We're starting up to sell to drain survey crews, and ten of them want to try a unit this season. They need a crawler on a cable: it drives into a sewer on wheels, carries its own lamps, and has a zoom camera that can be raised and pointed. It has to get through a 300 mm round pipe and hold the lens on the pipe's centre line anywhere from 400 to 700 mm, going from lowest to highest within a minute. The operator wants to look square at a side connection and carry on round the wall without ever stopping to unwind. Crews turn the thing on dry concrete at the bottom of a chamber, so folded it can be 750 mm long at most, and 25 kg, because one person hooks it onto the rope.

In the pipe it should do 25 m/min and drag its cable along, about 80 N in the wet. It must be IP68, under 10 m of water. Crews must be able to find it from the street with their 33 kHz locators. We buy the reel and cable. They give 48 V and 260 W at the crawler. The plug's socket screws into an M22 x 1.5 thread, and the cable's towing nut is M32 x 1.5. When a crawler jams, it gets hauled out backwards by that nut with up to 1000 N.

Count on 60 a year, with parts and labour under €9,000 each without the reel. A small milling and turning shop will build them. There's money for one simple mould and no more tooling, and their tumbler takes nothing longer than 300 mm, so edges on anything bigger are extra work. I'd rather have something they can start cutting next month than something cheaper next year.

## Design

## What the pipe and the chamber ask for

I assume 21 kg, which is 206 N.

- **Turning on dry concrete.** A side can never be asked for more than it takes to spin its wheels. With 150 mm wheels and a friction of 0.9 that is 0.9 x 103 N x 0.075 m = 7.0 N m.
- **Dragging the cable.** At a wet friction of 0.5, four driven wheels pull 103 N. Two would pull 52 N and miss the 80 N, so all four are driven.
- **Speed.** 25 m/min on 150 mm wheels is 53 rpm.
- **Lens height.** A 700 mm pipe wants the lens about 330 mm above the bottom of the wheels, while a 300 mm pipe wants everything folded nearly flat.

## Choosing drive, lift and head

| Question | Option | Verdict |
|---|---|---|
| Drive | One motor per wheel | A motor of this size needs 176 mm from its rear end to the axle line. Two in line need 352 mm, and the wheelbase is 315 |
| | One motor per side, chain to the front | Needs a tensioner inside a sealed case, which must be opened as the chain wears |
| | **One motor per side, gears to the front** | No adjustment; the whole side's torque can go to whichever wheel grips |
| Lift | Telescopic mast | 250 mm of lift from 138 mm between deck and crown in a 300 mm pipe: several sliding stages in sewage |
| | Single arm | The head leans by the arm's 54 degrees and needs another drive to level it |
| | **Parallelogram arm** | Folds along the deck and keeps the head level by itself |
| Head rotation | Coiled lead | Has to be unwound |
| | **Slip ring** | Turns endlessly |

## Wheels and gear train

Each drive motor is 117 mm long and the bay is 86 mm wide, so both lie lengthwise, side by side, and turn the rear axles through bevel gears of 20 and 30 teeth. A 100 W gearmotor of 5 N m and 90 rpm then gives 5 x 1.5 x 0.96 = 7.2 N m at 60 rpm, against the 7.0 N m needed. The pinion shaft has its own two bearings, so the gearhead carries torque only.

The front axle is linked by spur gears of module 1.5. With 28 teeth on each axle, 315 mm apart, the number of idlers times their teeth must be 182. The number must be odd, so that both wheels turn the same way. Seven idlers of 26 teeth fit the case; one of 182 does not. At the peak of 9.3 N m a tooth carries 9.3 / 0.021 = 443 N. On a 7 mm face that is about 120 MPa at its root, which is easy for case-hardened steel.

Each axle leaves the case through two lip seals set back to back, one against water and one for the dry gas inside. Removable 23 mm spacers widen the stance from 220 to 266 mm for larger pipes; without them, the wheels take M6 x 30 screws in place of M6 x 55, and four come in the box.

## Arm and lead screw

The links are 310 mm long between pivots. A nut on a Tr12 x 3 screw pulls backward and pushes two struts up under the arm. With the arm flat, the head rises 7 mm for each millimetre of nut travel. The head and half of the links, about 32 N, therefore ask about 225 N of the nut. A motor of 1 N m gives 2π x 1 x 0.35 / 0.003 = 730 N. Lifting puts the screw in tension, so it can't buckle, and the thread locks itself at any friction above 0.09.

The nut's shoe slides in a shallow track that is open at the top and easy to rinse. The price is that nothing holds the nut down. If the arm jams while it is driven down at the motor's 950 N limit, the struts pull upward and bend the screw with up to 60 N m, which is about 990 MPa at its 8.5 mm core. The screw is therefore hardened 420 stainless; soft 303 would stay bent. The thread's notch isn't in that sum and must be worked out.

A pocket in the nose takes the carrier when the arm folds.

## Pan and tilt

Both axes use the same 16 mm gearmotor of 0.28 N m. Through 17:36 teeth it gives 0.55 N m for rotation, and through 17:32 it gives 0.45 N m for tilt. A 1.5 kg head that is 10 mm out of balance asks 0.15 N m; the rest is for seal drag. Each pinion slips on a disc-spring clutch at 0.4 N m, so a knock against the wall doesn't harm the gearhead. The head unplugs from its spindle after two screws.

## What the shop makes

Sixty a year and one mould rule out castings. The mould goes to the tyre.

| Pieces | Material | Process and what it asks |
|---|---|---|
| Body, side plates, deck, bulkhead, housings, carrier, fork, bezel | aluminium 6061-T6 | Milled from billet and anodised; rooms have cutter-sized corners; body, side plates and deck are too long to tumble, so the mill breaks their edges too |
| Hubs, spacers | aluminium 6061-T6 | Turned; hexagon sockets broached, the spacers' outer hexagon milled |
| Tyres | natural rubber | Pressed and cured on the hub; grooves run out at the shoulder |
| Axles, spindle, lead screw | stainless 420 | Turned, hardened, ground on seal tracks |
| Seal carriers, pinion shafts, tail neck, rods, posts | stainless 303 | Turned |
| Axle and idler gears | 16MnCr5 | Hobbed, case-hardened, bores ground |
| Links, struts, sling plates, arm sheet | stainless 304 | Laser cut, eyes reamed; the links are too long to tumble, so a mill breaks their edges |
| Slider, front block, pivot sleeves | brass C360 | Milled or turned; they rub on stainless |
| Arm blocks, cable guide, top guard | acetal | Milled or turned |
| LED windows; boards | acrylic; FR4 | Cut from sheet; etched and reflowed |

Bought: gearmotors, bevel gears, bearings, seals, zoom block, slip ring, converter, relays, reversing camera and sonde. The sonde stands behind the tail wall in a plastic tube, clear of the metal that would screen it.

## Cable, leads and haul

The towing nut screws onto a stainless neck, so the haul bypasses the plug. 1000 N over four M4 screws is 250 N each. A converter under the deck makes 24 V, and its leads have slack so that the deck lifts off. Two 6 mm cables run up the arm, one for power and one for signals. A guide between the links keeps them off the screw as the arm folds.

## Building and opening it

Axles, idlers and side plates go onto the body first, then the seal carriers. Both drive motors drop in on their bulkhead. The lift's drive is built complete on the deck, which closes the bay. Arm, carrier, head and light follow, then the wheels; last come the gas fill and leak test. For service, 14 screws free the deck, and one screw frees each wheel.

## Check against the brief

- **300 mm pipe:** met with the spacers off. On the 140 mm edge of its tyres' shoulders, the smallest pipe it passes is then about 278 mm, where the light meets the crown. With spacers on, the light would strike the crown of a 300 mm pipe.
- **Lens centred, 400 to 700 mm:** met, from 366 to about 780 mm with spacers on.
- **Lift within a minute:** met, 124 mm at 3 mm/s = 41 s.
- **View:** met; endless rotation, and tilt of 90 degrees each way.
- **Own lamps:** fitted, 3 x 2 W above the head and 8 x 0.25 W round the lens; brightness to be tested.
- **Length 750 mm:** met by the crawler alone, 671 mm folded, and 682 mm with the camera tilted at its worst, both without the cable's plug and nut. Those may add 68 mm; the buyer must give their length.
- **Mass 25 kg:** met by estimate, 21 kg; to be weighed.
- **25 m/min:** met by the sum; to be timed with the cable on and the rubber worn. At rated speed the full tread gives 28 m/min, but in a 300 mm pipe the wheels roll on the outer edge of their shoulders. An edge of 124 mm would give only 23 m/min, so the shoulder ends at 140 mm: π x 0.140 m x 60 rpm = 26.4 m/min. The larger edge lifts the crawler 8 mm there, so a 300 mm pipe always needs the spacers off.
- **Turning on dry concrete:** to be tested. 7.2 against 7.0 N m leaves little for the drag of gears and seals; for short turns the current limit allows 9.3 N m; how long the motors stand it, their maker must say.
- **80 N in the wet:** to be tested. The motors could pull 192 N, but grip sets the limit, and slime may give less than 0.5; below 80 / 206 = 0.39 it needs ballast, of which the 25 kg limit allows 4 kg, or other tyres.
- **IP68 at 10 m:** to be tested. The seals of the axles and of the lift screw are rated for 5 bar, and 10 m of water is 1 bar. A single two-lip seal on the screw would have no pressure rating, so two seals stand there back to back, as on the axles; their deeper cap costs the nut 4 mm of travel.
- **33 kHz locating:** sonde fitted; range to be tested.
- **48 V, 260 W:** to be tested. Everything at its rating takes about 235 W before converter loss, so the converter must reach 90%, or the drives get less. Both drives at their current limit would take 264 W alone, so the controller slows them to keep both together within the 202 W of their rating.
- **Plug socket and towing nut:** met, M22 x 1.5 and M32 x 1.5.
- **1000 N haul:** met for a straight pull, 250 N on each M4 screw against 1.8 kN at yield in the softest A2 grade; a slanted pull, which bends the neck, is still to be worked out.
- **€9,000:** not costed. Billet parts, laser-cut links, one mould, brushed motors and a shared head motor serve it. Quotes must settle it before release.
- **Cutting next month:** not shown; motor brakes, as below, would change the body, so they must be settled before it is cut. Delivery times of bought parts, gears and the tyre mould are to be asked.

The nut has no hold-down, as above, and that stays open: the motor needs a lower limit on the way down, as the struts' feet pass 0.5 mm above the deck and leave no room for strips over the shoe.

There are no wheel brakes: gear drag must hold the crawler on a slope, and shorted windings only slow it if it rolls. Without power the bridges can't even short them, and it could run back onto someone in the chamber, so each drive motor has a relay on the main board that closes when the power goes and shorts it. A slope of 1 in 10 asks 11% of the motors' rated torque; even if all 53 W that each loses of its 100 W heat the winding, the crawler then only creeps, at 0.11 x 53 / 47 x 28 = 3.5 m/min. Steeper pipes are to be tested. Creeping isn't holding, so the hazard is unsolved: each motor needs a brake that closes without power, for which the 7 mm between motors and main board is too little, so the bay must change; or the buyer must say how crews secure the crawler.

design.py (build123d, millimetres) builds the pieces and their assembly, and ends with product, the parts list, where each made piece names the folder of its shop programs. Its other words: bodies: what moves as one, the first standing still; joins: how the copies of a body hold; joints: a tree, each at 0 in the pose drawn; stops: copies that meet at the end of a range; loops: pins that close a linkage; couples: gears, screws, belts and cables; rolls: how it runs on the floor; cables: drawn only; order: each copy with the way it comes from, and how far; show: about six seconds of the product at work; along: threaded on before the wire is fixed; yearly: how many are made in a year; spec: the ratings, loads, sizes and flows of such a product; drives: what moves each axis; tools: tool points with their payload. Part 1 of 4:

FILE: design.py
"""Tethered four-wheel pipe inspection crawler with an electric pantograph lift and a pan-and-tilt zoom head."""

from functools import cache, partial
from math import acos, atan2, cos, hypot, pi, radians, sin, sqrt, tan

from build123d import *


LEFT, RIGHT, BACK, AHEAD, UP, DOWN = (1, 0, 0), (-1, 0, 0), (0, 1, 0), (0, -1, 0), (0, 0, 1), (0, 0, -1)
SIDES = (1, -1)
CUT = Mode.SUBTRACT

# ---------------------------------------------------------------- shop standards
PITCH = {1.6: 0.35, 2: 0.4, 2.5: 0.45, 3: 0.5, 4: 0.7, 5: 0.8, 6: 1, 8: 1.25}
CLEAR = {2: 2.4, 2.5: 2.9, 3: 3.4, 4: 4.5, 5: 5.5, 6: 6.6}
CAP_HEAD = {2: (3.8, 1.5), 2.5: (4.5, 2), 3: (5.5, 2.5), 4: (7, 3), 5: (8.5, 4)}  # ISO 4762: head, key
SMALL_KEY = {2: 1.3, 2.5: 1.5, 3: 2, 4: 2.5, 5: 3, 6: 4}  # ISO 10642 and ISO 7380
FLAT_HEAD, DRILL_POINT, LEAD = 2.24, 140, 0.5  # countersunk head in diameters; carbide drill; lead-in chamfer
GROOVE = {1: (1.5, 0.8), 1.5: (2, 1.15), 2: (2.7, 1.55)}  # O-ring cord: groove width and depth
SLIDE_FIT, SHAFT_FIT, PRESS_FIT, DRIVE_FIT = 0.04, 0.01, 0.02, 0.035  # bearings sit on m5, and slide into H7 or are pressed into N7; bushes and studs have the drive fit
KEY_SEAT = {3: (1.8, 1.4), 4: (2.5, 1.8), 5: (3, 2.3)}  # DIN 6885: depth in the shaft and in the hub
DOWEL, DOWEL_IN = (4, 10), 5  # ISO 2338, and how deep it stands in the piece that it is pressed into
DOWEL_DEPTH, DOWEL_LEAD, DOWEL_SLOT = DOWEL_IN + 0.5, 0.3, (4.02, 5)  # its hole; width and length of the slot for the second of a pair
EDGE_BREAK = 0.3  # on the open edges of pieces that are too long to tumble

# ---------------------------------------------------------------- chassis: origin in the middle of the front axle line
WHEEL_D, WHEELBASE = 150, 315
AXLES = (0, WHEELBASE)
NOSE, TAIL, BODY_TOP, BODY_BOTTOM, CORE, FLANK, BODY_EDGE = -30, 372, 31, -35, 52, 63, 2
BELLY_EDGE = 3  # the belly stands this far below the side plates, and is bevelled up to them
FLANK_BOTTOM = BODY_BOTTOM + BELLY_EDGE
POCKET_HALF, POCKET_FLOOR, POCKET_R = 30, 11, 8.5  # takes the carrier when the lift is folded
BAY_HALF, BAY_FRONT, BAY_BACK, BAY_FLOOR, BAY_R, BAY_PAD = 43, 47, 361, -29, 9, -23
BAY_MOUTH, BAY_MOUTH_ANGLE = 1.5, 30  # lead-in for the deck's O-ring
FLANK_SCREWS = [(y, z) for y in (-22, 60, 138, 177, 255, 345) for z in (25, -26)]
FLANK_DOWELS = [(21, -26), (WHEELBASE - 21, -26)]  # keep each axle's two bearings in line
TAIL_SCREWS = [(x, z) for x in (-15, 15) for z in (-15, 15)]
NECK_FLANGE, NECK_D, NECK_LENGTH, NECK_BORE, NECK_SPIGOT, NECK_PILOT, NECK_SEAL_R, SOCKET_THREAD = 52, 32, 96, 16, 22, 6, 14.75, 22
NECK_PITCH, NECK_THREAD, NECK_RELIEF = 1.5, 18, (29.6, 3)  # M32 x 1.5 for the tether's towing nut
REAR_CAMERA, SONDE, SONDE_LENGTH, BODY_VALVE = (34, 12), (-34, 12), 90, (-34, -16)
SLING_Y, SLING_Z, SLING_T, SLING_HALF = 68, 46, 4, 22
SLING_SCREWS = [(y, z) for y in (-16, 16) for z in (26, -25.5)]
MAIN_BOARD_Y, MAIN_BOARD_Z, MAIN_BOARD, BOARD_T = 91, -20, (80, 82), 1.6
MAIN_BOARD_SCREWS = [(x, y) for x in (-35.5, 35.5) for y in (-36.5, 36.5)]
RELAY, RELAYS = (29, 10, 15), [(side * 15.5, -26) for side in SIDES]  # they short the drive motors when the power goes
BRIDGE_ROW, GAP_PAD = 22, (62, 14, 3.5)  # where the wheel bridges stand on the board, and the pad that takes their heat into the body
MAIN_PLUGS = {"supply": (0, 36), "left motor": (20, 35.3), "right motor": (-20, 35.3), "tether": (36, 23), "rear camera": (35.5, 10), "limits": (35.5, -2),
              "lift": (-35.5, 22), "arm power": (-35.5, 5), "arm signal": (-35.5, -10), "sonde": (-35.5, -22)}
BRICK_Y, BRICK, BRICK_SCREWS = 108, (58, 37, 13), [(x, y) for x in (-23.6, 23.6) for y in (-13.1, 13.1)]  # quarter-brick converter
BRICK_SOCKET, BRICK_SOCKET_X = (10, 6, 5.2), 14  # XT30
DESICCANT_Y = 344

# wheel drive
MODULE, AXLE_TEETH, IDLER_TEETH, IDLERS, GEAR_WIDTH, BACKLASH = 1.5, 28, 26, 7, 7, 0.1
IDLER_Y = [MODULE * (AXLE_TEETH + IDLER_TEETH) / 2 + k * MODULE * IDLER_TEETH for k in range(IDLERS)]
GEAR_PLAY, GEAR_ROOM, END_FLOAT, IDLER_PIN, IDLER_PIN_DEPTH, IDLER_BEARING = 0.65, 8.3, 0.2, (8, 16), 7.8, (8, 12, 8)  # HK0808
GEAR_X = CORE + GEAR_PLAY
AXLE_D, AXLE_IN, BEVEL_SEAT, COLLAR_D = 15, 30.5, 12, 20
INNER_BEARING, OUTER_BEARING, AXLE_SEAL = (15, 28, 7), (17, 30, 7), (16, 26, 5)
INNER_BEARING_X, COLLAR_X, OUTER_BEARING_X, SEAL_RIB, CARRIER_END = 44.5, 62, 63, (75.5, 76.5), 81.5
SEAL_TRACK_X = OUTER_BEARING_X + OUTER_BEARING[2]
HEX, HEX_CORNERS, HEX_PILOT, HEX_X, HEX_END, AXLE_END, WHEEL_THREAD = 13, 14.6, 13.2, 82, 89, 91, 14.6  # the wheel's seat
HEX_FIT = 0.1  # comes off the male hexagon
GEAR_KEY, BEVEL_KEY, MOTOR_KEY, PINION_KEY = (5, 10, 56.75), (4, 12, 38), (3, 12, 15), (3, 12, 35.25)  # width, length, middle; the motor's is the one its shaft is sold with
CARRIER_SPIGOT, CARRIER_FLANGE, CARRIER_FLANGE_T, CARRIER_NOSE, CARRIER_SEAL_R = 36, 59, 6, 38, 20.75
CARRIER_SCREWS = [(26 * cos(radians(a)), 26 * sin(radians(a))) for a in (45, 135, 225, 315)]
BEVEL_TEETH, BEVEL_FACE, PINION_SEAT, PINION_BEARING, PILOT_BEARING = (20, 30), 9, 10, (15, 28, 7), (15, 24, 5)
PINION_SOCKET, PINION_CHIP_ROOM, PINION_FLOOR, PINION_END = 8.5, (11.6, 21, 23), 24, 42.5  # places on the pinion shaft, from the motor's face
MOTOR_X, MOTOR_Y, BULKHEAD_T, BULKHEAD_TOP, BULKHEAD_LEDGE = 21.25, 256, 28, 20, (15, 6, -19)  # ledge: half its width, length, top
BULKHEAD_BACK = MOTOR_Y + BULKHEAD_T
BULKHEAD_SCREWS, PAD_THREADS = [(side * 39, y) for side in SIDES for y in (MOTOR_Y + 6, BULKHEAD_BACK - 6)], {3: 7.5, 4: 8.2}
# bevel gears: bore, key and hub, and from the cones' apex to the back and to the set screw
MOTOR_BEVEL = dict(teeth=BEVEL_TEETH, bore=PINION_SEAT, key=PINION_KEY[0], hub=22, back=WHEELBASE - BULKHEAD_BACK, screw=27)
AXLE_BEVEL = dict(teeth=BEVEL_TEETH[::-1], bore=BEVEL_SEAT, key=BEVEL_KEY[0], hub=26, back=INNER_BEARING_X - MOTOR_X, screw=19.5)
# gearmotors: diameter, gearbox, motor and encoder length, shaft (diameter, length, over the flat if it has no key), boss, holes (circle, thread, count)
DRIVE_MOTOR = dict(d=42, gear=50, can=67, encoder=0, shaft=(8, 22, None), boss=(25, 2.5), holes=(35, 4, 4))
LIFT_MOTOR = dict(d=28, gear=33, can=38, encoder=7, shaft=(6, 16, 5.5), boss=(16, 2), holes=(22, 3, 4))
HEAD_MOTOR = dict(d=16, gear=20, can=18, encoder=4, shaft=(4, 12, 3.5), boss=(7, 1), holes=(12, 2, 2))

# wheels: lengths along the axle from the middle of the robot
SPACER_X, SPACER_D, SKIRT_BORE, HUB_X, TYRE_IN, RIM_OUT, TYRE_OUT = 65, 72, 63, 88, 93, 120, 133
SPACER_T, SKIRT_END, HUB_TURN = HUB_X - SPACER_X, FLANK + CARRIER_FLANGE_T + 4, 30
RIM_D, HUB_CAP_D, WASHER_D, WASHER_T = 100, 54, 17, 5
TREAD = [(WHEEL_D, TYRE_IN), (WHEEL_D, 113), (146, 124), (140, TYRE_OUT)]  # diameter, place; in a 300 pipe the wheels roll on the last
RIBS, RIB_DEPTH, RIB_GAP = 52, 2.2, (4.4, 1.8)

# deck
DECK_HALF, DECK_FRONT, DECK_BACK, DECK_TOP, DECK_R, DECK_EDGE, DECK_PLUG, DECK_NOTCH = 50, 38, 370, 44, 5, 2.5, 25, 39.5
DECK_SCREWS = [(x, 46 + 63 * k) for x in (47, -47) for k in range(6)] + [(0, 41.5), (0, 367)]
DECK_SEAL_Z, DECK_HOLLOW = 27.6, (36, 67, 235, 33)
TRACK_HALF, TRACK_FLOOR, SEAT_FLOOR = 18.5, 40, 37
BLOCK_Y, BLOCK_LENGTH, BLOCK_HALF, BLOCK_BASE, BLOCK_POST, BLOCK_HEIGHT, BLOCK_SCREW_X = 52, 14, 16, 4.5, 12.5, 15, 11.5

# lift
SCREW_Z, SCREW_D, SCREW_LEAD, SCREW_CORE, NUT_BORE, NUT_ROOT = 53, 12, 3, 8.5, 9, 12.5  # Tr12 x 3
NUT_MOUTH, NUT_POINT_ANGLE, NUT_SINK_ANGLE = 13, 118, 120  # the nut's thread is countersunk past its root: in front by a drill's point, and behind
SCREW_FRONT, THREAD_FRONT, THREAD_BACK, RELIEF_BACK, SCREW_BACK, FRONT_JOURNAL = 54, 72, 234, 240.5, 270.5, 8
HOUSING_HALF, HOUSING_FRONT, HOUSING_BACK, HOUSING_TOP, POST_TOP = 23.5, 244, 364, 70, 85
POST_X, POST_FRONT, POST_BACK, TOWER_FRONT, LUG_R, BOSS_HALF = (13.5, 22.5), 252, 266, 316, 8.5, 9
ROOM_HALF, ROOM_FRONT, ROOM_BACK, ROOM_TOP, WELL, DECK_WINDOW = 14.5, 265.5, 360, 67.5, (11.5, 322, 336, 85), (342, 356.5)
POST_SCREWS, HOUSING_SCREWS, FOOT_SCREWS = [(-18, 259), (18, 259)], [(-20.3, 355), (20.3, 355)], [(-8.5, 269.5), (8.5, 269.5)]
LIFT_SEAL, LIFT_BEARING, LIFT_BEARING_Y, LOCK_NUT, LOCK_NUT_PITCH, SCREW_SOCKET = (SCREW_D, 22, 5), (10, 26, 12), 252, (16, 5), 0.75, (9, 5, 11)  # socket: depth, pilot and its depth
LOCK_NUT_Y = LIFT_BEARING_Y + LIFT_BEARING[2]
LOCK_NUT_RELIEF = (8.9, LOCK_NUT_Y - 1.2, LOCK_NUT_Y)
LIFT_CAP_HALF, LIFT_CAP_FRONT, LIFT_CAP_BACK, LIFT_CAP_SEAL_Y, LIFT_CAP_BOSS, LIFT_SEAL_RIB = 17.5, 240, 248.5, 250.3, 25, (245.5, 246.5)
LIFT_CAP_SCREWS = [(a * 12.5, SCREW_Z + b * 11.5) for a in SIDES for b in SIDES]
LIFT_MOTOR_Y, LIFT_PLATE_T, LIFT_FOOT_T = 278, 4, 5
GLAND_X, GLAND_Z, GLAND_THREAD, ARM_CABLE, ARM_CABLE_X = 8, 79.5, 10, 6, 7
CABLE_GUIDE, GUIDE_D, GUIDE_STUB = (238, 14), 12, 5  # on the upper links, behind the head
SLIDER_Y, SLIDER_HALF, SLIDER_R, SLIDER_BEVEL, SLIDER_FRONT, SLIDER_BACK, SHOE_FRONT, SHOE_T, NUT_LENGTH = 225.5, 12.75, 9.5, 5, -22, 12, -30, 3.5, 20
ARM, ARM_ANGLE, LINK_T, LINK_PLAY, PIVOT_D, PIVOT_PILOT, PIVOT_HEAD = 310, 54, 4, 0.25, 8, 1.5, (14, 3.3)
LOWER_PIVOT, UPPER_PIVOT, LOWER_FACE = (284, 61), (334, 79), 36.5
# places on a link: along it from the foot pivot, and across it toward its back
STRUT_PIN, TIE_ROD, BLOCKS_ALONG, BLOCK_ACROSS, BLOCK_SCREW_PITCH = (105, 12), (214, 19), (16, 194), 19.5, 12
ARM_BLOCK, SHEET_T, SHEET_SCREW_X = (24, 11), 1.5, 14
STRUT_X, STRUT_T, KNEE, ROD_D, STRUT_SCREW_HOLE, POST_STUD = 13, 5, (-12, 28.5), 8, 5.1, 8
STRUT_PIN_D, STRUT_BUSH, BUSH_LENGTH, BUSH_FLANGE, BUSH_FLANGE_T = 10, 12, 7, 18, 1
ARM_HALF, PIN_SHOULDER = HOUSING_HALF + LINK_PLAY, STRUT_X - BUSH_FLANGE_T - LINK_PLAY
BLOCK_SCREWS = [(along + end * BLOCK_SCREW_PITCH / 2, BLOCK_ACROSS) for along in BLOCKS_ALONG for end in SIDES]


def on_arm(pivot, along, across=0, angle=ARM_ANGLE):
    """y and z of a place on a link that stands on this pivot."""
    c, s = cos(radians(angle)), sin(radians(angle))
    return pivot[0] - along * c + across * s, pivot[1] + along * s + across * c


STRUT_TOP = tuple(a - b for a, b in zip(on_arm(UPPER_PIVOT, *STRUT_PIN), (SLIDER_Y, SCREW_Z)))
FOLDED_PIN = on_arm(UPPER_PIVOT, *STRUT_PIN, angle=0)
LIFT_DOWN = round(FOLDED_PIN[0] - sqrt(hypot(*STRUT_TOP) ** 2 - (FOLDED_PIN[1] - SCREW_Z) ** 2) - SLIDER_Y, 1)
LIFT_UP = LIFT_CAP_FRONT - SLIDER_Y - SLIDER_BACK
TRACK_FRONT = SLIDER_Y + LIFT_DOWN + SHOE_FRONT
SHOE_MAGNET, SHOE_MAGNET_Y, SHOE_MAGNET_SINK, LIMIT_SENSOR, LIMIT_SENSOR_TOP = (6, 2), -25, 0.4, (10, 6), 37
LIMIT_SETBACK = 5.5  # each sensor lies this far beyond the end of the magnet's way, and switches on the edge of its field
LIMIT_SENSORS = [(0, SLIDER_Y + SHOE_MAGNET_Y + end) for end in (LIFT_DOWN - LIMIT_SETBACK, LIFT_UP + LIMIT_SETBACK)]
NUT_START = SLIDER_BACK - NUT_LENGTH - 2 * SCREW_LEAD + (THREAD_FRONT - SCREW_LEAD / 4 - SLIDER_Y - SLIDER_BACK + NUT_LENGTH) % SCREW_LEAD

# ---------------------------------------------------------------- head: origin where the rotation and tilt axes cross
LOWER_EYE = (112, 15)
UPPER_EYE = tuple(e + u - l for e, u, l in zip(LOWER_EYE, UPPER_PIVOT, LOWER_PIVOT))
HEAD_Y, HEAD_Z = (a - e for a, e in zip(on_arm(LOWER_PIVOT, ARM), LOWER_EYE))
PLATE_Y, CARRIER_Y, CARRIER_BACK, COVER_BACK, CARRIER_TOP, CARRIER_BOTTOM, CARRIER_STEP = 86, 96, 168.5, 174, 47, -25, (126, 41)
PLATE_SCREWS, PLATE_SCREW_SINK = [(0, 42.5), (-16, 34), (16, 34), (-19, -20.5), (19, -20.5)], 3
PLATE_LINE = (43, 1, 0.5)  # groove across the plate, under the light: height, width, depth
PLATE_DOWELS = [(-19.5, 22), (19.5, 22)]  # keep the spindle's two bearings in line
COVER_SCREWS = [(side * 20.3, z) for side in SIDES for z in (-21, 2, 25)]
GUARD_Y, GUARD_TOP, GUARD_SCREWS, GUARD_SINK = (130, 170), 49, [(-20, 145), (20, 145)], 3.2
PAN_BEARING, PAN_TRACK, PAN_FLOOR, PAN_MOTOR_Y, CARRIER_FLOOR, HEAD_GLAND_Z = (17, 26, 5), 20, 107, 109.5, 117, 22.5
PAN_SEAL, PAN_SEAL_Y, PAN_SEAL_GROOVE = 1.78, 88.3, (2.1, 1.55)  # X-ring
HEAD_MODULE, PAN_TEETH, TILT_TEETH, TILT_IDLER_TEETH, PINION_TEETH, HEAD_GEAR_WIDTH = 1, 36, 32, 18, 17, 3.5
PAN_MOTOR_Z, PAN_GEAR_Y, PAN_SCREW_Y, PAN_HUB = HEAD_MODULE * (PAN_TEETH + PINION_TEETH) / 2, 97.5, 104, 25
CLUTCH_THREAD, CLUTCH_PITCH, CLUTCH_FLANGE, CLUTCH_SPRING, CLUTCH_NUT = 7, 0.75, (10.5, 1.2), (7.2, 14, 0.5, 0.6), (10, 2)  # spring: bore, outside, thickness, height as set
SPIGOT_D, SPIGOT_Y, SPIGOT_SEAL_Y, LOCK_Y, LOCK_FLAT, LOCK_THREAD, SPINDLE_BORE = 30, 72, 74.5, 81, 21.5, 6.5, 7
SPIGOT_NOSE, SPIGOT_STEP, CLOCK_PIN_R, CLOCK_PIN_IN = 26, 77.5, 8.5, 4
INDEX_ANGLE, INDEX_D, MAGNET_R, SENSOR_R, SENSOR_Y, SENSOR_LENGTH = 150, 3, 14.3, 16, 102, 20  # marks the head's upright
MAGNET = MAGNET_R * cos(radians(INDEX_ANGLE)), MAGNET_R * sin(radians(INDEX_ANGLE))
SENSOR = SENSOR_R * sin(radians(INDEX_ANGLE)), SENSOR_R * cos(radians(INDEX_ANGLE))
FORK_WAY, PLUG_BODY, PLUG_NOSE, HEAD_SOCKET = 9, 4, (5, 5), 10  # the head unplugs from the spindle
LAMP_PLUG, LAMP_PLUG_NOSE, LAMP_SOCKET = (6, 4), (3.5, 5), 9  # the light unplugs from the carrier
SLIP_RING_D, SLIP_RING_SCREWS = 12.5, [(-9, 0), (9, 0)]
HEAD_BOARD, HEAD_BOARD_Z, HEAD_BOARD_GAP, HEAD_BOARD_SCREWS = (30, 37), -1, 3, [(-11, -14.5), (11, 14.5)]
HEAD_PLUGS = {"arm power": (2.5, 14), "arm signal": (-7, 14), "rotation": (11, 5), "lamps": (-11, 6), "slip ring": (2.5, -14)}
CHEEK_IN, CHEEK_OUT, CHEEK_R, BRIDGE_Y, FORK_BACK, COLLAR_BACK, FORK_COLLAR = 28.3, 36, 31, 46, 77, 85, 46
CHEEK_COVER_T, CHEEK_BEVEL, CHEEK_ROOM, CHEEK_SCREW_SEAT = 6, (9, 30), 4, 2  # bevel: width, angle
CHEEK_SCREWS = [(y, side * z) for y, z in ((-20, 17.5), (18.5, 17.5), (53, 26), (73.5, 26)) for side in SIDES] + [(73.5, 0)]
CAP_D, CAP_T, CAP_SPIGOT, CAP_SEAL_R, CAP_HOLES = 39, 2.5, 20, 13, 12.5
CAP_WASHER, CAP_WASHER_SEAT = (3.6, 7.5, 1), -0.5  # bonded seal under the cap's screw
CAP_LAND, CAP_RELIEF = 14, 0.4  # the spigot's land holds the idler; round it the spigot stands back from the pinion's teeth
TILT_IDLER_Y = [HEAD_MODULE * ((TILT_TEETH + TILT_IDLER_TEETH) / 2 + k * TILT_IDLER_TEETH) for k in range(2)]
TILT_MOTOR_DIP, TILT_MOTOR_X, MOTOR_WALL, TILT_GEAR_X, STUD_D, STUD_DEPTH, STUD_HEIGHT = 35, 27.8, 2.5, 36.3, 6, 5, 3.9
TILT_MOTOR = tuple(a + HEAD_MODULE * (TILT_IDLER_TEETH + PINION_TEETH) / 2 * b
                   for a, b in ((TILT_IDLER_Y[1], cos(radians(TILT_MOTOR_DIP))), (0, -sin(radians(TILT_MOTOR_DIP)))))
TILT_BEARING, TRUNNION_TRACK, CHEEK_BORE, TRUNNION_SEAL_GROOVE, WIRE_WAY = (12, 18, 4), 11.9, 12.2, (14.4, 29.1, 31), (60, 7)
TRUNNION_FIT, TRUNNION_SEAL_X, TRUNNION_SCREW_X, TRUNNION_FLAT, TRUNNION_SCREW_WAY = 10, 25.4, 21.3, (0.8, 4), (4, 10)  # the geared trunnion
TRUNNION_THREAD, TRUNNION_PITCH, TRUNNION_IN, TRUNNION_BORE, TRUNNION_NECK, TRUNNION_COLLAR = 9, 0.75, 21.5, 6.2, 8, (14, 1.2)  # the hollow one
TRUNNION_SEAT, TRUNNION_SEAT_DEPTH, TRUNNION_MOUTH, TRUNNION_MOUTH_ANGLE = TRUNNION_NECK + 2 * GROOVE[1][1], 2, 0.7, 20  # its O-ring's seat in the camera, and the lead-in
TILT_STOP, TILT_STOP_R, TILT_STOP_ANGLE, TILT_STOP_SLOT = (3, 6), 12, 95, (3.4, 2.8)  # a pin in the tilt gear runs in a slot of the cheek
VALVE_Y, VALVE_FLOOR = 58, 23
CAMERA_HALF, CAMERA_HIGH, CAMERA_R, FACE_Y, SEAM_Y, CAMERA_BACK, CAMERA_BEVEL = 27.5, 35.5, 10, -42, -24, 35, 11
BEZEL_WALL, BEZEL_SCREW_Z, BEZEL_SCREW_Y, LENS_BOSS_Y = 4, 31.5, -14, -31
RING_D, RING_THREAD, RING_PITCH, RING_BORE, RING_LENGTH, GLASS_D, GLASS_T, GLASS_SEAL_R, APERTURE = 39, 36, 0.5, 30, 5.5, 34, 3, 15.5, 27
WINDOW_T, WINDOW_LEDGE, RING_LAND_R, FACE_RELIEF = 2, 0.8, 23, 0.6
QUARTERS = [(1, 1), (-1, 1), (-1, -1), (1, -1)]
HEAD_LEDS = [(a * x, b * z) for a, b in QUARTERS for x, z in ((19.7, 20.5), (10.5, 26.3))]
LASERS, LASER_D, LED_PLUG = [(-15.3, 23.6), (15.3, 23.6)], 4, (-20.2, -15.5)
ZOOM_HALF, ZOOM_HIGH, ZOOM_FRONT, ZOOM_BACK, ZOOM_FLOOR = 18, 20, -27, 28, 31
LIGHT_FACE, LIGHT_SEAM, LIGHT_FOOT, LIGHT_BACK, LIGHT_R, LAMP_ANGLE = 65, 71, 79, 105, 21, 28
LAMP_ARC = (CARRIER_TOP + LIGHT_R) / cos(radians(LAMP_ANGLE))
LAMP_D, LAMP_MOUTH, LAMP_GLASS, LAMP_LENS = 22, 28, (25, 2), (21, 12)
LAMP_GAP, LAMP_BOND = 0.6, 0.3  # room before the lenses, and for the windows' bond
LAMP_BOARD_Y = LIGHT_SEAM + LAMP_GAP + LAMP_LENS[1]


def on_light(radius, angle):
    return radius * sin(radians(angle)), radius * cos(radians(angle))


LAMPS = [on_light(LAMP_ARC, k * LAMP_ANGLE) for k in (-1, 0, 1)]
LIGHT_SCREWS = [on_light(LAMP_ARC + off, side * LAMP_ANGLE / 2) for off in (15, -15) for side in SIDES]
LAMP_BOARD_SCREWS = [on_light(LAMP_ARC, side * LAMP_ANGLE / 2) for side in SIDES]
LIGHT_HEEL, LIGHT_BOLTS, LIGHT_BOLT_SEAT, LIGHT_LEAD_Y, LIGHT_LEAD_Z = 121, [(-18.5, 112.5), (18.5, 112.5)], 55, (101, 113), 70


# ================================================================ outlines, sections and holes
def at(point, way=UP, x_dir=None):
    """A place whose z axis points the given way."""
    return Plane(point, x_dir or (LEFT if abs(way[0]) < 0.9 else UP), way).location


def plane_x(x):
    return Plane.YZ.offset(x)


def plane_y(y):
    return Plane.XZ.offset(-y)


def plane_z(z):
    return Plane.XY.offset(z)


def on_x(x, spots, y=0):
    return [(x, y + a, b) for a, b in spots]


def on_y(y, spots, x=0, z=0):
    return [(x + a, y, z + b) for a, b in spots]


def on_z(z, spots, y=0):
    return [(a, y + b, z) for a, b in spots]


def outline(circles, grow=0):
    """The face inside a band laid anticlockwise round circles (x, y, r); a negative r is a hollow corner."""
    circles = [(Vector(x, y), r + grow) for x, y, r in circles]
    if len(circles) == 1:
        return Face(Wire.make_circle(circles[0][1], Plane(circles[0][0])))
    runs, edges = [], []
    for (a, ra), (b, rb) in zip(circles, circles[1:] + circles[:1]):
        lean = (ra - rb) / (b - a).length
        out = atan2((b - a).Y, (b - a).X) - (acos(lean) if abs(lean) < 1 - 1e-9 else 0 if lean > 0 else pi)
        runs.append((out, *(c + Vector(cos(out), sin(out)) * r for c, r in ((a, ra), (b, rb)))))
    for (centre, r), (before, _, start), (after, end, onward) in zip(circles, runs[-1:] + runs, runs):
        if (end - start).length > 1e-6:
            middle = before + ((after - before) % (2 * pi) if r > 0 else -((before - after) % (2 * pi))) / 2
            edges.append(Edge.make_three_point_arc(start, centre + Vector(cos(middle), sin(middle)) * r, end))
        if (onward - end).length > 1e-6:
            edges.append(Edge.make_line(end, onward))
    return Face(Wire(edges))


def corners(points):
    """The circles that round an anticlockwise polygon's corners (x, y, r)."""
    circles = []
    for before, (x, y, r), after in zip(points[-1:] + points, points, points[1:] + points[:1]):
        u, v = ((Vector(*p[:2]) - Vector(x, y)).normalized() for p in (before, after))
        centre = Vector(x, y) + (u + v) * (r / abs(u.cross(v).Z))
        circles.append((centre.X, centre.Y, r if v.cross(u).Z > 0 else -r))
    return circles


def oblong(x0, x1, y0, y1, r=0):
    return [(x0 + r, y0 + r, r), (x1 - r, y0 + r, r), (x1 - r, y1 - r, r), (x0 + r, y1 - r, r)]


def both_sides(points):
    """A polygon's right half, from the bottom up, with its mirror image."""
    return points + [(-x, y, r) for x, y, r in reversed(points)]


def waist(a, b, r):
    """The hollow corner of radius r between two neighbouring circles."""
    far, ra, rb = hypot(b[0] - a[0], b[1] - a[1]), a[2] + r, b[2] + r
    turn = atan2(b[1] - a[1], b[0] - a[0]) - acos((ra * ra + far * far - rb * rb) / (2 * ra * far))
    return a[0] + ra * cos(turn), a[1] + ra * sin(turn), -r


def lobes(circles, r):
    """Round a row of circles and back, with a waist between each two."""
    there_and_back = circles + circles[-2:0:-1]
    return [c for a, b in zip(there_and_back, there_and_back[1:] + circles[:1]) for c in (a, waist(a, b, r))]


def disc(d, x=0, y=0):
    return outline([(x, y, d / 2)])


def hexagon(across_flats):
    return Face(Wire.make_polygon([Vector(across_flats / sqrt(3), 0).rotate(Axis.Z, 60 * k) for k in range(6)]))


def half_section(points):
    """A turned piece's section from corners (diameter, z); a third figure chamfers the corner or, if negative, rounds it."""
    spots = [Vector(p[0] / 2, 0, p[1]) for p in points]
    ends, edges = [], []
    for k, point in enumerate(points):
        size = point[2] if len(point) > 2 else 0
        u, v = ((spots[(k + step) % len(spots)] - spots[k]).normalized() for step in (-1, 1))
        half = radians(u.get_angle(v)) / 2
        back = size if size >= 0 else -size / tan(half)
        ends.append((spots[k] + u * back, spots[k] + v * back))
        if size > 0:
            edges.append(Edge.make_line(*ends[-1]))
        elif size < 0:
            edges.append(Edge.make_three_point_arc(ends[-1][0], spots[k] - (u + v).normalized() * size * (1 / sin(half) - 1), ends[-1][1]))
    edges += [Edge.make_line(a[1], b[0]) for a, b in zip(ends, ends[1:] + ends[:1]) if (a[1] - b[0]).length > 1e-6]
    return Face(Wire(edges))


def ring_section(bore, outside, z0, z1, edge=0):
    return half_section([(bore, z0, edge if bore else 0), (outside, z0, edge), (outside, z1, edge), (bore, z1, edge if bore else 0)])


def holes(points, way, *steps, lead=0, pointed=False):
    """Stepped holes (diameter, depth) from faces that look the given way; lead chamfers the mouth."""
    section, top = [(0, 0)], 0
    for d, depth in steps:
        section += [(d + 2 * lead, 0), (d, -lead)] if lead and not top else [(d, -top)]
        section.append((d, -depth))
        top = depth
    section.append((0, -top - pointed * steps[-1][0] / 2 / tan(radians(DRILL_POINT / 2))))
    tool = Solid.revolve(half_section(section), 360, Axis.Z)
    add([tool.moved(at(point, way)) for point in points], mode=CUT)


def tapped(points, way, d, depth, pitch=None):
    """Blind threads, drilled two pitches deeper."""
    pitch = pitch or PITCH[d]
    holes(points, way, (d, depth), (d - pitch, depth + 2 * pitch), pointed=True)


def countersunk(points, way, d, depth):
    holes(points, way, (CLEAR[d], depth), lead=(FLAT_HEAD * d - CLEAR[d]) / 2)


def seal_groove(plane, into, path, cord, grow=0):
    """The groove of a face seal whose middle lies grow outside the path."""
    width, depth = GROOVE[cord]
    band = Face(outline(path, grow + width / 2).outer_wire(), [outline(path, grow - width / 2).outer_wire()])
    extrude(plane * band, depth, into, mode=CUT)


def spigot_groove(d, z, cord=1.5):
    """The corners of an O-ring's groove in a spigot that slides into a bore of d."""
    width, depth = GROOVE[cord]
    return [(d - SLIDE_FIT, z - width / 2), (d - 2 * depth, z - width / 2), (d - 2 * depth, z + width / 2), (d - SLIDE_FIT, z + width / 2)]


def dowel_holes(points, way, depth=DOWEL_DEPTH):
    """Reamed, with the drilled hole going on beyond."""
    holes(points, way, (DOWEL[0], depth), (DOWEL[0] - 0.2, depth + 0.6), lead=DOWEL_LEAD)


def dowel_hole_and_slot(points, way):
    """For a piece that goes onto two dowels: the hole locates it, and the slot, which points at the hole, keeps it from turning"""
    dowel_holes(points[:1], way)
    (width, length), place = DOWEL_SLOT, Plane(points[1], Vector(points[1]) - Vector(points[0]), way)
    slot = [(end * (length - width) / 2, 0, width / 2) for end in SIDES]
    extrude(place * outline(slot), DOWEL_DEPTH, -place.z_dir, mode=CUT)
    extrude(place * outline(slot, DOWEL_LEAD), DOWEL_LEAD, -place.z_dir, taper=45, mode=CUT)


def hexagon_flats(z0, z1, turn=0):
    """Leaves the hexagon that drives a wheel."""
    flats = hexagon(HEX - HEX_FIT).rotate(Axis.Z, turn)
    extrude(plane_z(z0) * Face(disc(2 * HEX).outer_wire(), [flats.outer_wire()]), z1 - z0, UP, mode=CUT)


def flat_bore(motor, play, z0, z1):
    """For a motor's shaft, whose flat faces +x."""
    d, _, over_flat = motor["shaft"]
    with BuildSketch(plane_z(z0)) as bore:
        Circle(d / 2 + play)
        with Locations((over_flat + play, 0)):
            Rectangle(d, d, mode=CUT)
    extrude(plane_z(z0) * bore.sketch_local, z1 - z0, UP, mode=CUT)


def keyway(bore, width, z0, z1):
    """A hub's keyway toward +x."""
    extrude(plane_z(z0) * outline(oblong(0, bore / 2 + KEY_SEAT[width][1], -width / 2, width / 2)), z1 - z0, UP, mode=CUT)


def key_shape(width, length, middle=0):
    return outline([(0, middle + end * (length - width) / 2, width / 2) for end in SIDES])


def teeth(module, count):
    """A 20 degree involute gear with a tooth on +x."""
    pitch_r, tip, root = module * count / 2, module * (count / 2 + 1), module * (count / 2 - 1.25)
    base, involute = pitch_r * cos(radians(20)), lambda a: tan(a) - a
    half = lambda r: (pi * module - BACKLASH) / (4 * pitch_r) + involute(radians(20)) - involute(acos(min(base / r, 1)))
    foot, toe = max(base, root + 0.3 * module), half(root) + 0.2 * module / root
    spot, edges = lambda r, a: Vector(r * cos(a), r * sin(a)), []
    for k in range(count):
        a = 2 * pi * k / count
        for way in SIDES:
            edges.append(Edge.make_three_point_arc(*(spot(r, a + way * half(r)) for r in (foot, (foot + tip) / 2, tip))))
            edges.append(Edge.make_three_point_arc(spot(foot, a + way * half(foot)), spot(root + 0.1 * module, a + way * (toe - 0.13 * module / root)), spot(root, a + way * toe)))
        edges.append(Edge.make_three_point_arc(*(spot(tip, a + way * half(tip)) for way in (-1, 0, 1))))
        edges.append(Edge.make_three_point_arc(*(spot(root, a + b) for b in (toe, pi / count, 2 * pi / count - toe))))
    return Face(Wire(edges))


def key_seat(d, key):
    """In a shaft of diameter d along z, toward +x."""
    extrude(plane_x(d / 2 - KEY_SEAT[key[0]][0]) * key_shape(*key), key[0], LEFT, mode=CUT)


def thread_gap(root):
    """The width of a Tr thread's groove at its root, with the flanks' play."""
    return SCREW_LEAD / 2 + 0.08 - abs(root - SCREW_D + SCREW_LEAD / 2) * tan(radians(15))


def cut_thread(crest, root, start, turns):
    """The groove of a right-hand Tr thread along z, turn by turn; its middle passes +x at start."""
    pitch_r, beyond = (SCREW_D - SCREW_LEAD / 2) / 2, crest / 2 + (0.1 if crest > root else -0.1)
    half = lambda r: thread_gap(root) / 2 + abs(r - root / 2) * tan(radians(15))
    section = Face(Wire.make_polygon([(r, 0, way * half(r)) for r, way in ((root / 2, -1), (beyond, -1), (beyond, 1), (root / 2, 1))]))
    turn = Solid.sweep(section, Wire([Edge.make_helix(SCREW_LEAD, SCREW_LEAD, pitch_r)]), is_frenet=True)
    for first in (0, 1):
        add([turn.moved(Pos(0, 0, start + k * SCREW_LEAD)) for k in range(first, turns, 2)], mode=CUT)


def motor_holes(motor):
    circle, _, count = motor["holes"]
    return [(circle / 2 * cos(a), circle / 2 * sin(a)) for a in (radians(45 * (count == 4) + 360 * k / count) for k in range(count))]


# rooms and the seals round them
BAY = oblong(-BAY_HALF, BAY_HALF, BAY_FRONT, BAY_BACK, BAY_R)
GEAR_CASE = lobes([(y, 0, MODULE * ((AXLE_TEETH if y in AXLES else IDLER_TEETH) / 2 + 1) + 1) for y in (0, *IDLER_Y, WHEELBASE)], 6)
LIFT_ROOM = oblong(-ROOM_HALF, ROOM_HALF, ROOM_FRONT, ROOM_BACK, 5.5)
PAN_ROOM = lobes([(0, 0, 19.8), (0, PAN_MOTOR_Z, 10.5)], 4.5)
CARRIER_ROOM = corners(both_sides([(15.5, -20, 5.5), (15.5, 23, 5.5), (10.7, 28.5, 4), (10.7, 37.2, 5.5)]))
TILT_ROOM = [(0, 0, 18), (23, -17, -6), (41, -17, -6), (*TILT_MOTOR, 10.3), (TILT_MOTOR[0], -TILT_MOTOR[1], 10.3), (41, 17, -6), (23, 17, -6)]
BEZEL_ROOM = corners(both_sides([(4, -26.5, 4), (7.5, -32, 2), (24, -32, 6.5), (24, 32, 6.5), (7.5, 32, 2), (4, 26.5, 4)]))
LAMP_ROOM = lobes([(*lamp, 12) for lamp in LAMPS], 22)
LEAD_WAY = [(0, LIGHT_LEAD_Y[0], 2.1), (0, LIGHT_LEAD_Y[1], LAMP_PLUG[0] / 2 + 0.05)]
TILT_MOTOR_SCREWS = [(TILT_MOTOR[0] + b, TILT_MOTOR[1] + a) for a, b in motor_holes(HEAD_MOTOR)]
SEAL_OFF = {1: 1.6, 1.5: 2}  # from a room's wall to the middle of its seal
# outer shapes
CAMERA_SHAPE = oblong(-CAMERA_HALF, CAMERA_HALF, -CAMERA_HIGH, CAMERA_HIGH, CAMERA_R)
KIDNEY = [(*LAMPS[2], LIGHT_R), (0, 0, LAMP_ARC + LIGHT_R), (*LAMPS[0], LIGHT_R), (0, 0, LIGHT_R - LAMP_ARC)]


def carrier_shape(top):
    return outline(oblong(-HOUSING_HALF, HOUSING_HALF, CARRIER_BOTTOM, top, 2))


def window_shape(a=1, b=1, grow=0):
    """An LED window, in the corner of the bezel that the signs a and b name."""
    inner, tip = (0, 0, -RING_LAND_R), 2.4
    reach = RING_LAND_R + tip
    circles = [(21.1, 16.4, tip), (14.5, 21, 9), (8.4, 27.6, tip), (8.4, sqrt(reach ** 2 - 8.4 ** 2), tip), inner, (sqrt(reach ** 2 - 16.4 ** 2), 16.4, tip)]
    return outline([(a * x, b * y, r) for x, y, r in circles][::a * b], grow)


# ================================================================ chassis
def make_body():
    with BuildPart() as body:
        side_view = [(NOSE, FLANK_BOTTOM, 0), (NOSE + BELLY_EDGE, BODY_BOTTOM, 0), (TAIL, BODY_BOTTOM, 0), (TAIL, BODY_TOP, 0), (NOSE + BODY_EDGE, BODY_TOP, 0), (NOSE, BODY_TOP - BODY_EDGE, 0)]
        extrude(plane_x(-CORE) * outline(side_view), 2 * CORE, LEFT)
        extrude(plane_y(NOSE) * outline(both_sides([(CORE - BELLY_EDGE, BODY_BOTTOM, 0), (CORE, FLANK_BOTTOM, 0), (CORE, BODY_TOP, 0)])), TAIL - NOSE, BACK, mode=Mode.INTERSECT)
        extrude(plane_z(POCKET_FLOOR) * outline(oblong(-POCKET_HALF, POCKET_HALF, 2 * NOSE, DECK_FRONT, POCKET_R)), BODY_TOP, UP, mode=CUT)
        # bay for motors and board, with pads for what is screwed down and a ledge that the bulkhead stands against
        extrude(plane_z(BAY_PAD) * outline(BAY), BODY_TOP - BAY_PAD, UP, mode=CUT)
        top = body.faces().sort_by(Axis.Z)[-1]
        chamfer(top.inner_wires()[0].edges(), BAY_MOUTH * tan(radians(BAY_MOUTH_ANGLE)), BAY_MOUTH, reference=top)
        board_front, board_back = (MAIN_BOARD_Y + end * MAIN_BOARD[1] / 2 for end in (-1, 1))
        ledge_half, ledge_length, ledge_top = BULKHEAD_LEDGE
        for y0, y1 in ((board_front + 9, MAIN_BOARD_Y + BRIDGE_ROW - GAP_PAD[1] / 2 - 1), (board_back, MOTOR_Y - 1), (BULKHEAD_BACK + ledge_length + 1, BAY_BACK)):
            extrude(plane_z(BAY_FLOOR) * outline(oblong(-BAY_HALF, BAY_HALF, y0, y1, BAY_R)), BAY_PAD - BAY_FLOOR, UP, mode=CUT)
        extrude(plane_z(BAY_PAD) * outline(oblong(-ledge_half, ledge_half, BULKHEAD_BACK, BULKHEAD_BACK + ledge_length, 2)), ledge_top - BAY_PAD, UP)
        tapped(on_z(BAY_PAD, MAIN_BOARD_SCREWS, MAIN_BOARD_Y), UP, 3, PAD_THREADS[3])
        tapped(on_z(BAY_PAD, BULKHEAD_SCREWS), UP, 4, PAD_THREADS[4])
        tapped(on_z(BODY_TOP, DECK_SCREWS), UP, 3, 8.5)
        for side in SIDES:
            way, seat = (side, 0, 0), (INNER_BEARING[1], CORE - INNER_BEARING_X)
            holes([(side * CORE, 0, 0)], way, seat, (24, seat[1] + 1), lead=LEAD)
            holes([(side * CORE, WHEELBASE, 0)], way, seat, (24, CORE - BAY_HALF), lead=LEAD)
            holes([(side * CORE, y, 0) for y in IDLER_Y], way, (IDLER_PIN[0] - PRESS_FIT, IDLER_PIN_DEPTH - LEAD), (IDLER_PIN[0] - 0.2, IDLER_PIN_DEPTH), lead=0.3)
            tapped(on_x(side * CORE, FLANK_SCREWS), way, 3, 5.8)
            dowel_holes(on_x(side * CORE, FLANK_DOWELS), way)
        # tail wall
        holes([(0, TAIL, 0)], BACK, (NECK_SPIGOT, TAIL - BAY_BACK), lead=LEAD)
        seal_groove(plane_y(TAIL), AHEAD, [(0, 0, NECK_SEAL_R)], 1.5)
        tapped(on_y(TAIL, TAIL_SCREWS), BACK, 4, 7.2)
        holes(on_y(TAIL, [REAR_CAMERA, SONDE]), BACK, (12, 9), (11, TAIL - BAY_BACK + BAY_R))
        holes(on_y(TAIL, [BODY_VALVE]), BACK, (5, 7), (5 - PITCH[5], TAIL - BAY_BACK + BAY_R))
    return body.part


def make_side_plate(side):
    """Covers the gear train of one side; side is 1 for the left."""
    with BuildPart() as plate:
        end_view = [(CORE, FLANK_BOTTOM, 0), (FLANK - BODY_EDGE, FLANK_BOTTOM, 0), (FLANK, FLANK_BOTTOM + BODY_EDGE, 0), (FLANK, BODY_TOP - BODY_EDGE, 0), (FLANK - BODY_EDGE, BODY_TOP, 0), (CORE, BODY_TOP, 0)]
        extrude(plane_y(NOSE) * outline(end_view), TAIL - NOSE, BACK)
        extrude(plane_z(FLANK_BOTTOM) * outline(corners([(CORE, NOSE, 0), (FLANK, NOSE, 4), (FLANK, TAIL, 4), (CORE, TAIL, 0)])), BODY_TOP - FLANK_BOTTOM, UP, mode=Mode.INTERSECT)
        for z, way in ((BODY_TOP, -1), (FLANK_BOTTOM, 1)):  # the nose's edges carry on across the plate
            extrude(plane_x(CORE) * Face(Wire.make_polygon([(NOSE, z), (NOSE + BODY_EDGE, z), (NOSE, z + way * BODY_EDGE)])), FLANK - CORE, LEFT, mode=CUT)
        extrude(plane_x(CORE) * outline(GEAR_CASE), GEAR_ROOM, LEFT, mode=CUT)
        seal_groove(plane_x(CORE), LEFT, GEAR_CASE, 1.5, SEAL_OFF[1.5])
        for y in AXLES:
            holes([(FLANK, y, 0)], LEFT, (CARRIER_SPIGOT, FLANK - CORE), lead=LEAD)
            seal_groove(plane_x(FLANK), RIGHT, [(y, 0, CARRIER_SEAL_R)], 1.5)
            tapped(on_x(FLANK, CARRIER_SCREWS, y), LEFT, 3, 6.8)
        countersunk(on_x(FLANK, FLANK_SCREWS), LEFT, 3, FLANK - CORE)
        tapped(on_x(FLANK, SLING_SCREWS, SLING_Y), LEFT, 4, 7.1)
        dowel_hole_and_slot(on_x(CORE, FLANK_DOWELS), RIGHT)
        if side < 0:
            mirror(about=Plane.YZ, mode=Mode.REPLACE)
    return plate.part


def make_left_side_plate():
    return make_side_plate(1)


def make_right_side_plate():
    return make_side_plate(-1)


def make_deck():
    with BuildPart() as deck:
        extrude(plane_z(BODY_TOP) * outline(oblong(-DECK_HALF, DECK_HALF, DECK_FRONT, DECK_BACK, DECK_R)), DECK_TOP - BODY_TOP, UP)
        chamfer(deck.edges().group_by(Axis.Z)[-1], DECK_EDGE)
        # plug with the O-ring that seals the bay
        width, depth = GROOVE[2]
        extrude(plane_z(DECK_PLUG) * outline(BAY, -0.1), BODY_TOP - DECK_PLUG, UP)
        chamfer(deck.edges().group_by(Axis.Z)[0], LEAD)
        extrude(plane_z(DECK_SEAL_Z - width / 2) * Face(outline(BAY).outer_wire(), [outline(BAY, -depth).outer_wire()]), width, UP, mode=CUT)
        half, y0, y1, roof = DECK_HOLLOW
        extrude(plane_z(DECK_PLUG) * outline(oblong(-half, half, y0, y1, BAY_R)), roof - DECK_PLUG, UP, mode=CUT)
        tapped(on_z(roof, BRICK_SCREWS, BRICK_Y), DOWN, 3, 7.8)
        holes(on_z(roof, LIMIT_SENSORS), DOWN, (LIMIT_SENSOR[0] + 0.1, LIMIT_SENSOR_TOP - roof))
        # the slider's track, and the seat of the lift housing
        extrude(plane_z(TRACK_FLOOR) * outline(oblong(-TRACK_HALF, TRACK_HALF, TRACK_FRONT, ROOM_FRONT, 3.5)), DECK_TOP, UP, mode=CUT)
        extrude(plane_z(SEAT_FLOOR) * outline(oblong(-HOUSING_HALF, HOUSING_HALF, HOUSING_FRONT, HOUSING_BACK, 3.5), 0.1), DECK_TOP, UP, mode=CUT)
        seal_groove(plane_z(SEAT_FLOOR), DOWN, LIFT_ROOM, 1.5, SEAL_OFF[1.5])
        extrude(plane_z(DECK_PLUG) * outline(oblong(-ROOM_HALF, ROOM_HALF, *DECK_WINDOW, 5.5)), SEAT_FLOOR - DECK_PLUG, UP, mode=CUT)
        tapped(on_z(SEAT_FLOOR, POST_SCREWS), UP, 4, 8.2)
        tapped(on_z(SEAT_FLOOR, HOUSING_SCREWS), UP, 3, 7.8)
        holes(on_z(SEAT_FLOOR, FOOT_SCREWS), UP, (CLEAR[3], SEAT_FLOOR - DECK_PLUG))
        tapped([(side * BLOCK_SCREW_X, BLOCK_Y + BLOCK_LENGTH / 2, DECK_TOP) for side in SIDES], UP, 4, 8.6)
        for x, y in DECK_SCREWS:  # each head lies in a notch that is open to the edge
            out = (x * 1.2, y) if x else (0, y + (10 if y > WHEELBASE else -10))
            extrude(plane_z(DECK_NOTCH) * outline([(x, y, 3.2), (*out, 3.2)]), DECK_TOP, UP, mode=CUT)
        holes(on_z(DECK_NOTCH, DECK_SCREWS), UP, (CLEAR[3], DECK_NOTCH - BODY_TOP))
    return deck.part


def make_sling_plate():
    """With its pin, takes the lowering hook."""
    with BuildPart() as plate:
        extrude(outline([(3 - SLING_HALF, FLANK_BOTTOM + 3, 3), (SLING_HALF - 3, FLANK_BOTTOM + 3, 3), (SLING_HALF - 5, BODY_TOP - 2, 5), (0, SLING_Z, 9.5), (5 - SLING_HALF, BODY_TOP - 2, 5)]), SLING_T, UP)
        countersunk(on_z(SLING_T, SLING_SCREWS), UP, 4, SLING_T)
        countersunk([(0, SLING_Z, 0)], DOWN, 5, SLING_T)
    return plate.part


def make_sling_pin():
    with BuildPart() as pin:
        revolve(half_section([(0, 0), (14, 0), (14, 2), (12, 2), (12, 11, 0.5), (0, 11)]), Axis.Z)
        tapped([(0, 0, 0)], DOWN, 5, 7.3)
    return pin.part


def make_tail_neck():
    """The tether's strength member ends in a sleeve nut, which passes over the plug and screws onto this neck, M32 x 1.5: the haul goes past the connector into the tail wall"""
    relief, last = NECK_RELIEF[0], NECK_LENGTH - NECK_THREAD
    with BuildPart() as neck:
        revolve(half_section([(NECK_BORE, -NECK_PILOT), (NECK_SPIGOT - SLIDE_FIT, -NECK_PILOT, LEAD), (NECK_SPIGOT - SLIDE_FIT, 0), (NECK_FLANGE, 0), (NECK_FLANGE, 6, LEAD), (NECK_D, 6, -1.5),
                              (NECK_D, last - NECK_RELIEF[1]), (relief, last - NECK_RELIEF[1]), (relief, last), (NECK_D, last), (NECK_D, NECK_LENGTH, 1),
                              (SOCKET_THREAD, NECK_LENGTH), (SOCKET_THREAD, NECK_LENGTH - 12), (SOCKET_THREAD - 1.5, NECK_LENGTH - 12), (SOCKET_THREAD - 1.5, NECK_LENGTH - 17), (NECK_BORE, NECK_LENGTH - 17)]), Axis.Z)
        holes(on_z(6, TAIL_SCREWS), UP, (CLEAR[4], 6))
    return neck.part

# ================================================================ wheel drive
def make_axle(driven, stock=0):
    """Steps down from its collar, so that the outer bearing passes freely over the seals' track, which is hardened. z is the distance from the middle of the robot; stock is left a side for grinding."""
    inner_end = [(0, AXLE_IN), (BEVEL_SEAT - 0.02, AXLE_IN, LEAD), (BEVEL_SEAT - 0.02, INNER_BEARING_X)] if driven else [(0, INNER_BEARING_X)]
    (inner_seat, outer_seat, track), tip = (d + 2 * stock for d in (AXLE_D + SHAFT_FIT, OUTER_BEARING[0] + SHAFT_FIT, AXLE_SEAL[0])), HEX - 0.2
    with BuildPart() as axle:
        revolve(half_section([*inner_end, (inner_seat, INNER_BEARING_X, LEAD + stock), (inner_seat, COLLAR_X), (COLLAR_D, COLLAR_X), (COLLAR_D, OUTER_BEARING_X), (outer_seat, OUTER_BEARING_X), (outer_seat, SEAL_TRACK_X, (outer_seat - track) / 2),
                              (track, SEAL_TRACK_X), (track, HEX_X, (track - HEX_CORNERS) / 2), (HEX_CORNERS, HEX_X), (HEX_CORNERS, HEX_END, (HEX_CORNERS - tip) / 2), (tip, HEX_END), (tip, AXLE_END, 0.3), (0, AXLE_END)]), Axis.Z)
        hexagon_flats(HEX_X, HEX_END)
        for d, key in [(AXLE_D, GEAR_KEY)] + [(BEVEL_SEAT, BEVEL_KEY)] * driven:
            key_seat(d, key)
        tapped([(0, 0, AXLE_END)], UP, 6, WHEEL_THREAD)
    return axle.part


def make_front_axle():
    return make_axle(False)


def make_drive_axle():
    return make_axle(True)


def make_axle_gear():
    with BuildPart() as gear:
        extrude(teeth(MODULE, AXLE_TEETH), GEAR_WIDTH, UP)
        z0, z1 = INNER_BEARING_X + INNER_BEARING[2] - GEAR_X, COLLAR_X - GEAR_X
        extrude(plane_z(z0) * disc(23), z1 - z0, UP)
        holes([(0, 0, z1)], UP, (AXLE_D, z1 - z0), lead=0.3)
        keyway(AXLE_D, GEAR_KEY[0], z0, z1)
    return gear.part


def make_idler_gear():
    with BuildPart() as gear:
        extrude(teeth(MODULE, IDLER_TEETH), GEAR_WIDTH, UP)
        holes([(0, 0, GEAR_WIDTH)], UP, (IDLER_BEARING[1] - PRESS_FIT, GEAR_WIDTH), lead=0.3)
    return gear.part


def make_seal_carrier():
    """Slides onto an axle's outer bearing. Two lip seals stand back to back on its rib: one holds the gas in, the other keeps the water out. z = 0 on the side plate."""
    spigot, seat, inside, outside, end = (x - FLANK for x in (CORE + GEAR_ROOM + 0.5, SEAL_TRACK_X + END_FLOAT, *SEAL_RIB, CARRIER_END))
    rib = AXLE_SEAL[0] + 4
    with BuildPart() as carrier:
        revolve(half_section([(OUTER_BEARING[1], spigot, LEAD), (CARRIER_SPIGOT - SLIDE_FIT, spigot, LEAD), (CARRIER_SPIGOT - SLIDE_FIT, 0), (CARRIER_FLANGE, 0), (CARRIER_FLANGE, CARRIER_FLANGE_T, LEAD), (CARRIER_NOSE, CARRIER_FLANGE_T, -1),
                              (CARRIER_NOSE, end, LEAD), (AXLE_SEAL[1], end, LEAD), (AXLE_SEAL[1], outside), (rib, outside), (rib, inside), (AXLE_SEAL[1], inside), (AXLE_SEAL[1], seat, LEAD), (OUTER_BEARING[1], seat)]), Axis.Z)
        holes(on_z(CARRIER_FLANGE_T, CARRIER_SCREWS), UP, (CLEAR[3], CARRIER_FLANGE_T))
    return carrier.part


def make_bulkhead():
    """Carries both drive motors and the bearings of their pinion shafts; the bay's walls and ledge locate it. y = 0 on the motors' faces."""
    half, (boss_d, boss_h) = BAY_HALF - 0.05, DRIVE_MOTOR["boss"]
    with BuildPart() as bulkhead:
        extrude(plane_y(0) * outline(oblong(-half, half, BAY_PAD, BULKHEAD_TOP, 1)), BULKHEAD_T, BACK)
        extrude(plane_y(0) * outline([(0, BULKHEAD_TOP - 2, 5.5), (0, BULKHEAD_TOP + 6, 5.5)]), BULKHEAD_T, BACK, mode=CUT)  # way for the tether's cores
        for side in SIDES:
            holes([(side * MOTOR_X, BULKHEAD_T, 0)], BACK, (PINION_BEARING[1] - PRESS_FIT, PINION_BEARING[2]), (PILOT_BEARING[1], BULKHEAD_T), lead=LEAD)
            holes([(side * MOTOR_X, 0, 0)], AHEAD, (boss_d + 0.1, boss_h + 0.5), lead=0.3)
            holes(on_y(0, motor_holes(DRIVE_MOTOR), side * MOTOR_X), AHEAD, (CLEAR[4], BULKHEAD_T))
        holes(on_z(BULKHEAD_TOP, BULKHEAD_SCREWS, -MOTOR_Y), UP, (CLEAR[4], BULKHEAD_TOP - BAY_PAD))
    return bulkhead.part


def make_pinion_shaft():
    """Its own two bearings take the bevel pinion's side load and thrust; the motor's shaft plugs into it and gives only torque. z = 0 on the motor's face."""
    seat, collar, stub, socket = PINION_BEARING[0] + SHAFT_FIT, PINION_BEARING[0] + 2.5, PINION_SEAT - 0.02, DRIVE_MOTOR["shaft"][0] + 0.1
    front, back, (room, keyed, room_end) = PINION_SOCKET + PILOT_BEARING[2], BULKHEAD_T - PINION_BEARING[2], PINION_CHIP_ROOM
    with BuildPart() as shaft:
        revolve(half_section([(socket, PINION_SOCKET, 0.3), (seat, PINION_SOCKET, 0.3), (seat, front), (collar, front), (collar, back), (seat, back), (seat, BULKHEAD_T - 0.1, 0.3), (stub, BULKHEAD_T - 0.1),
                              (stub, PINION_END, LEAD), (0, PINION_END), (0, PINION_FLOOR), (socket, PINION_FLOOR), (socket, room_end), (room, room_end), (room, keyed), (socket, keyed)]), Axis.Z)
        keyway(DRIVE_MOTOR["shaft"][0], MOTOR_KEY[0], PINION_SOCKET, keyed)
        key_seat(PINION_SEAT, PINION_KEY)
    return shaft.part


# ================================================================ wheels: z is the distance from the middle of the robot
def wheel_socket(out=0):
    """The hollow that runs close round a seal carrier, as a labyrinth, and takes an axle's hexagon. Spacer and hub both have it, so a wheel also goes straight onto its axle"""
    return [(d, x + out, *edge) for d, x, *edge in ((CLEAR[6], AXLE_END), (HEX_PILOT, AXLE_END), (HEX_PILOT, HEX_X, 1), (CARRIER_NOSE + 1, HEX_X), (CARRIER_NOSE + 1, SKIRT_END, LEAD), (SKIRT_BORE, SKIRT_END), (SKIRT_BORE, SPACER_X, LEAD))]


def make_wheel_spacer():
    """Widens the track for large pipes; its outer side copies the axle's end"""
    (spigot, nose, end), pilot = (x + SPACER_T - 0.5 for x in (SKIRT_END, HEX_X, HEX_END)), SKIRT_BORE - 0.15
    with BuildPart() as spacer:
        revolve(half_section([*wheel_socket(), (SPACER_D, SPACER_X, LEAD), (SPACER_D, HUB_X), (pilot, HUB_X), (pilot, spigot, LEAD), (CARRIER_NOSE, spigot), (CARRIER_NOSE, nose, LEAD),
                              (HEX_CORNERS, nose), (HEX_CORNERS, end, 0.8), (CLEAR[6], end)]), Axis.Z)
        extrude(plane_z(HEX_X) * hexagon(HEX), HEX_END - HEX_X, UP, mode=CUT)
        hexagon_flats(nose, end, HUB_TURN)
    return spacer.part


HUB_OUTSIDE = [(SPACER_D, HUB_X), (SPACER_D, TYRE_IN, -4.5), (RIM_D, TYRE_IN), (RIM_D, RIM_OUT, 2), (HUB_CAP_D, RIM_OUT, -2), (HUB_CAP_D, TYRE_OUT)]


def make_hub():
    with BuildPart() as hub:
        revolve(half_section([*wheel_socket(SPACER_T), *HUB_OUTSIDE, (WASHER_D, TYRE_OUT, 0.3), (WASHER_D, TYRE_OUT - WASHER_T), (CLEAR[6], TYRE_OUT - WASHER_T)]), Axis.Z)
        extrude(plane_z(HEX_X + SPACER_T) * hexagon(HEX), HEX_END - HEX_X, UP, mode=CUT)
    return hub.part
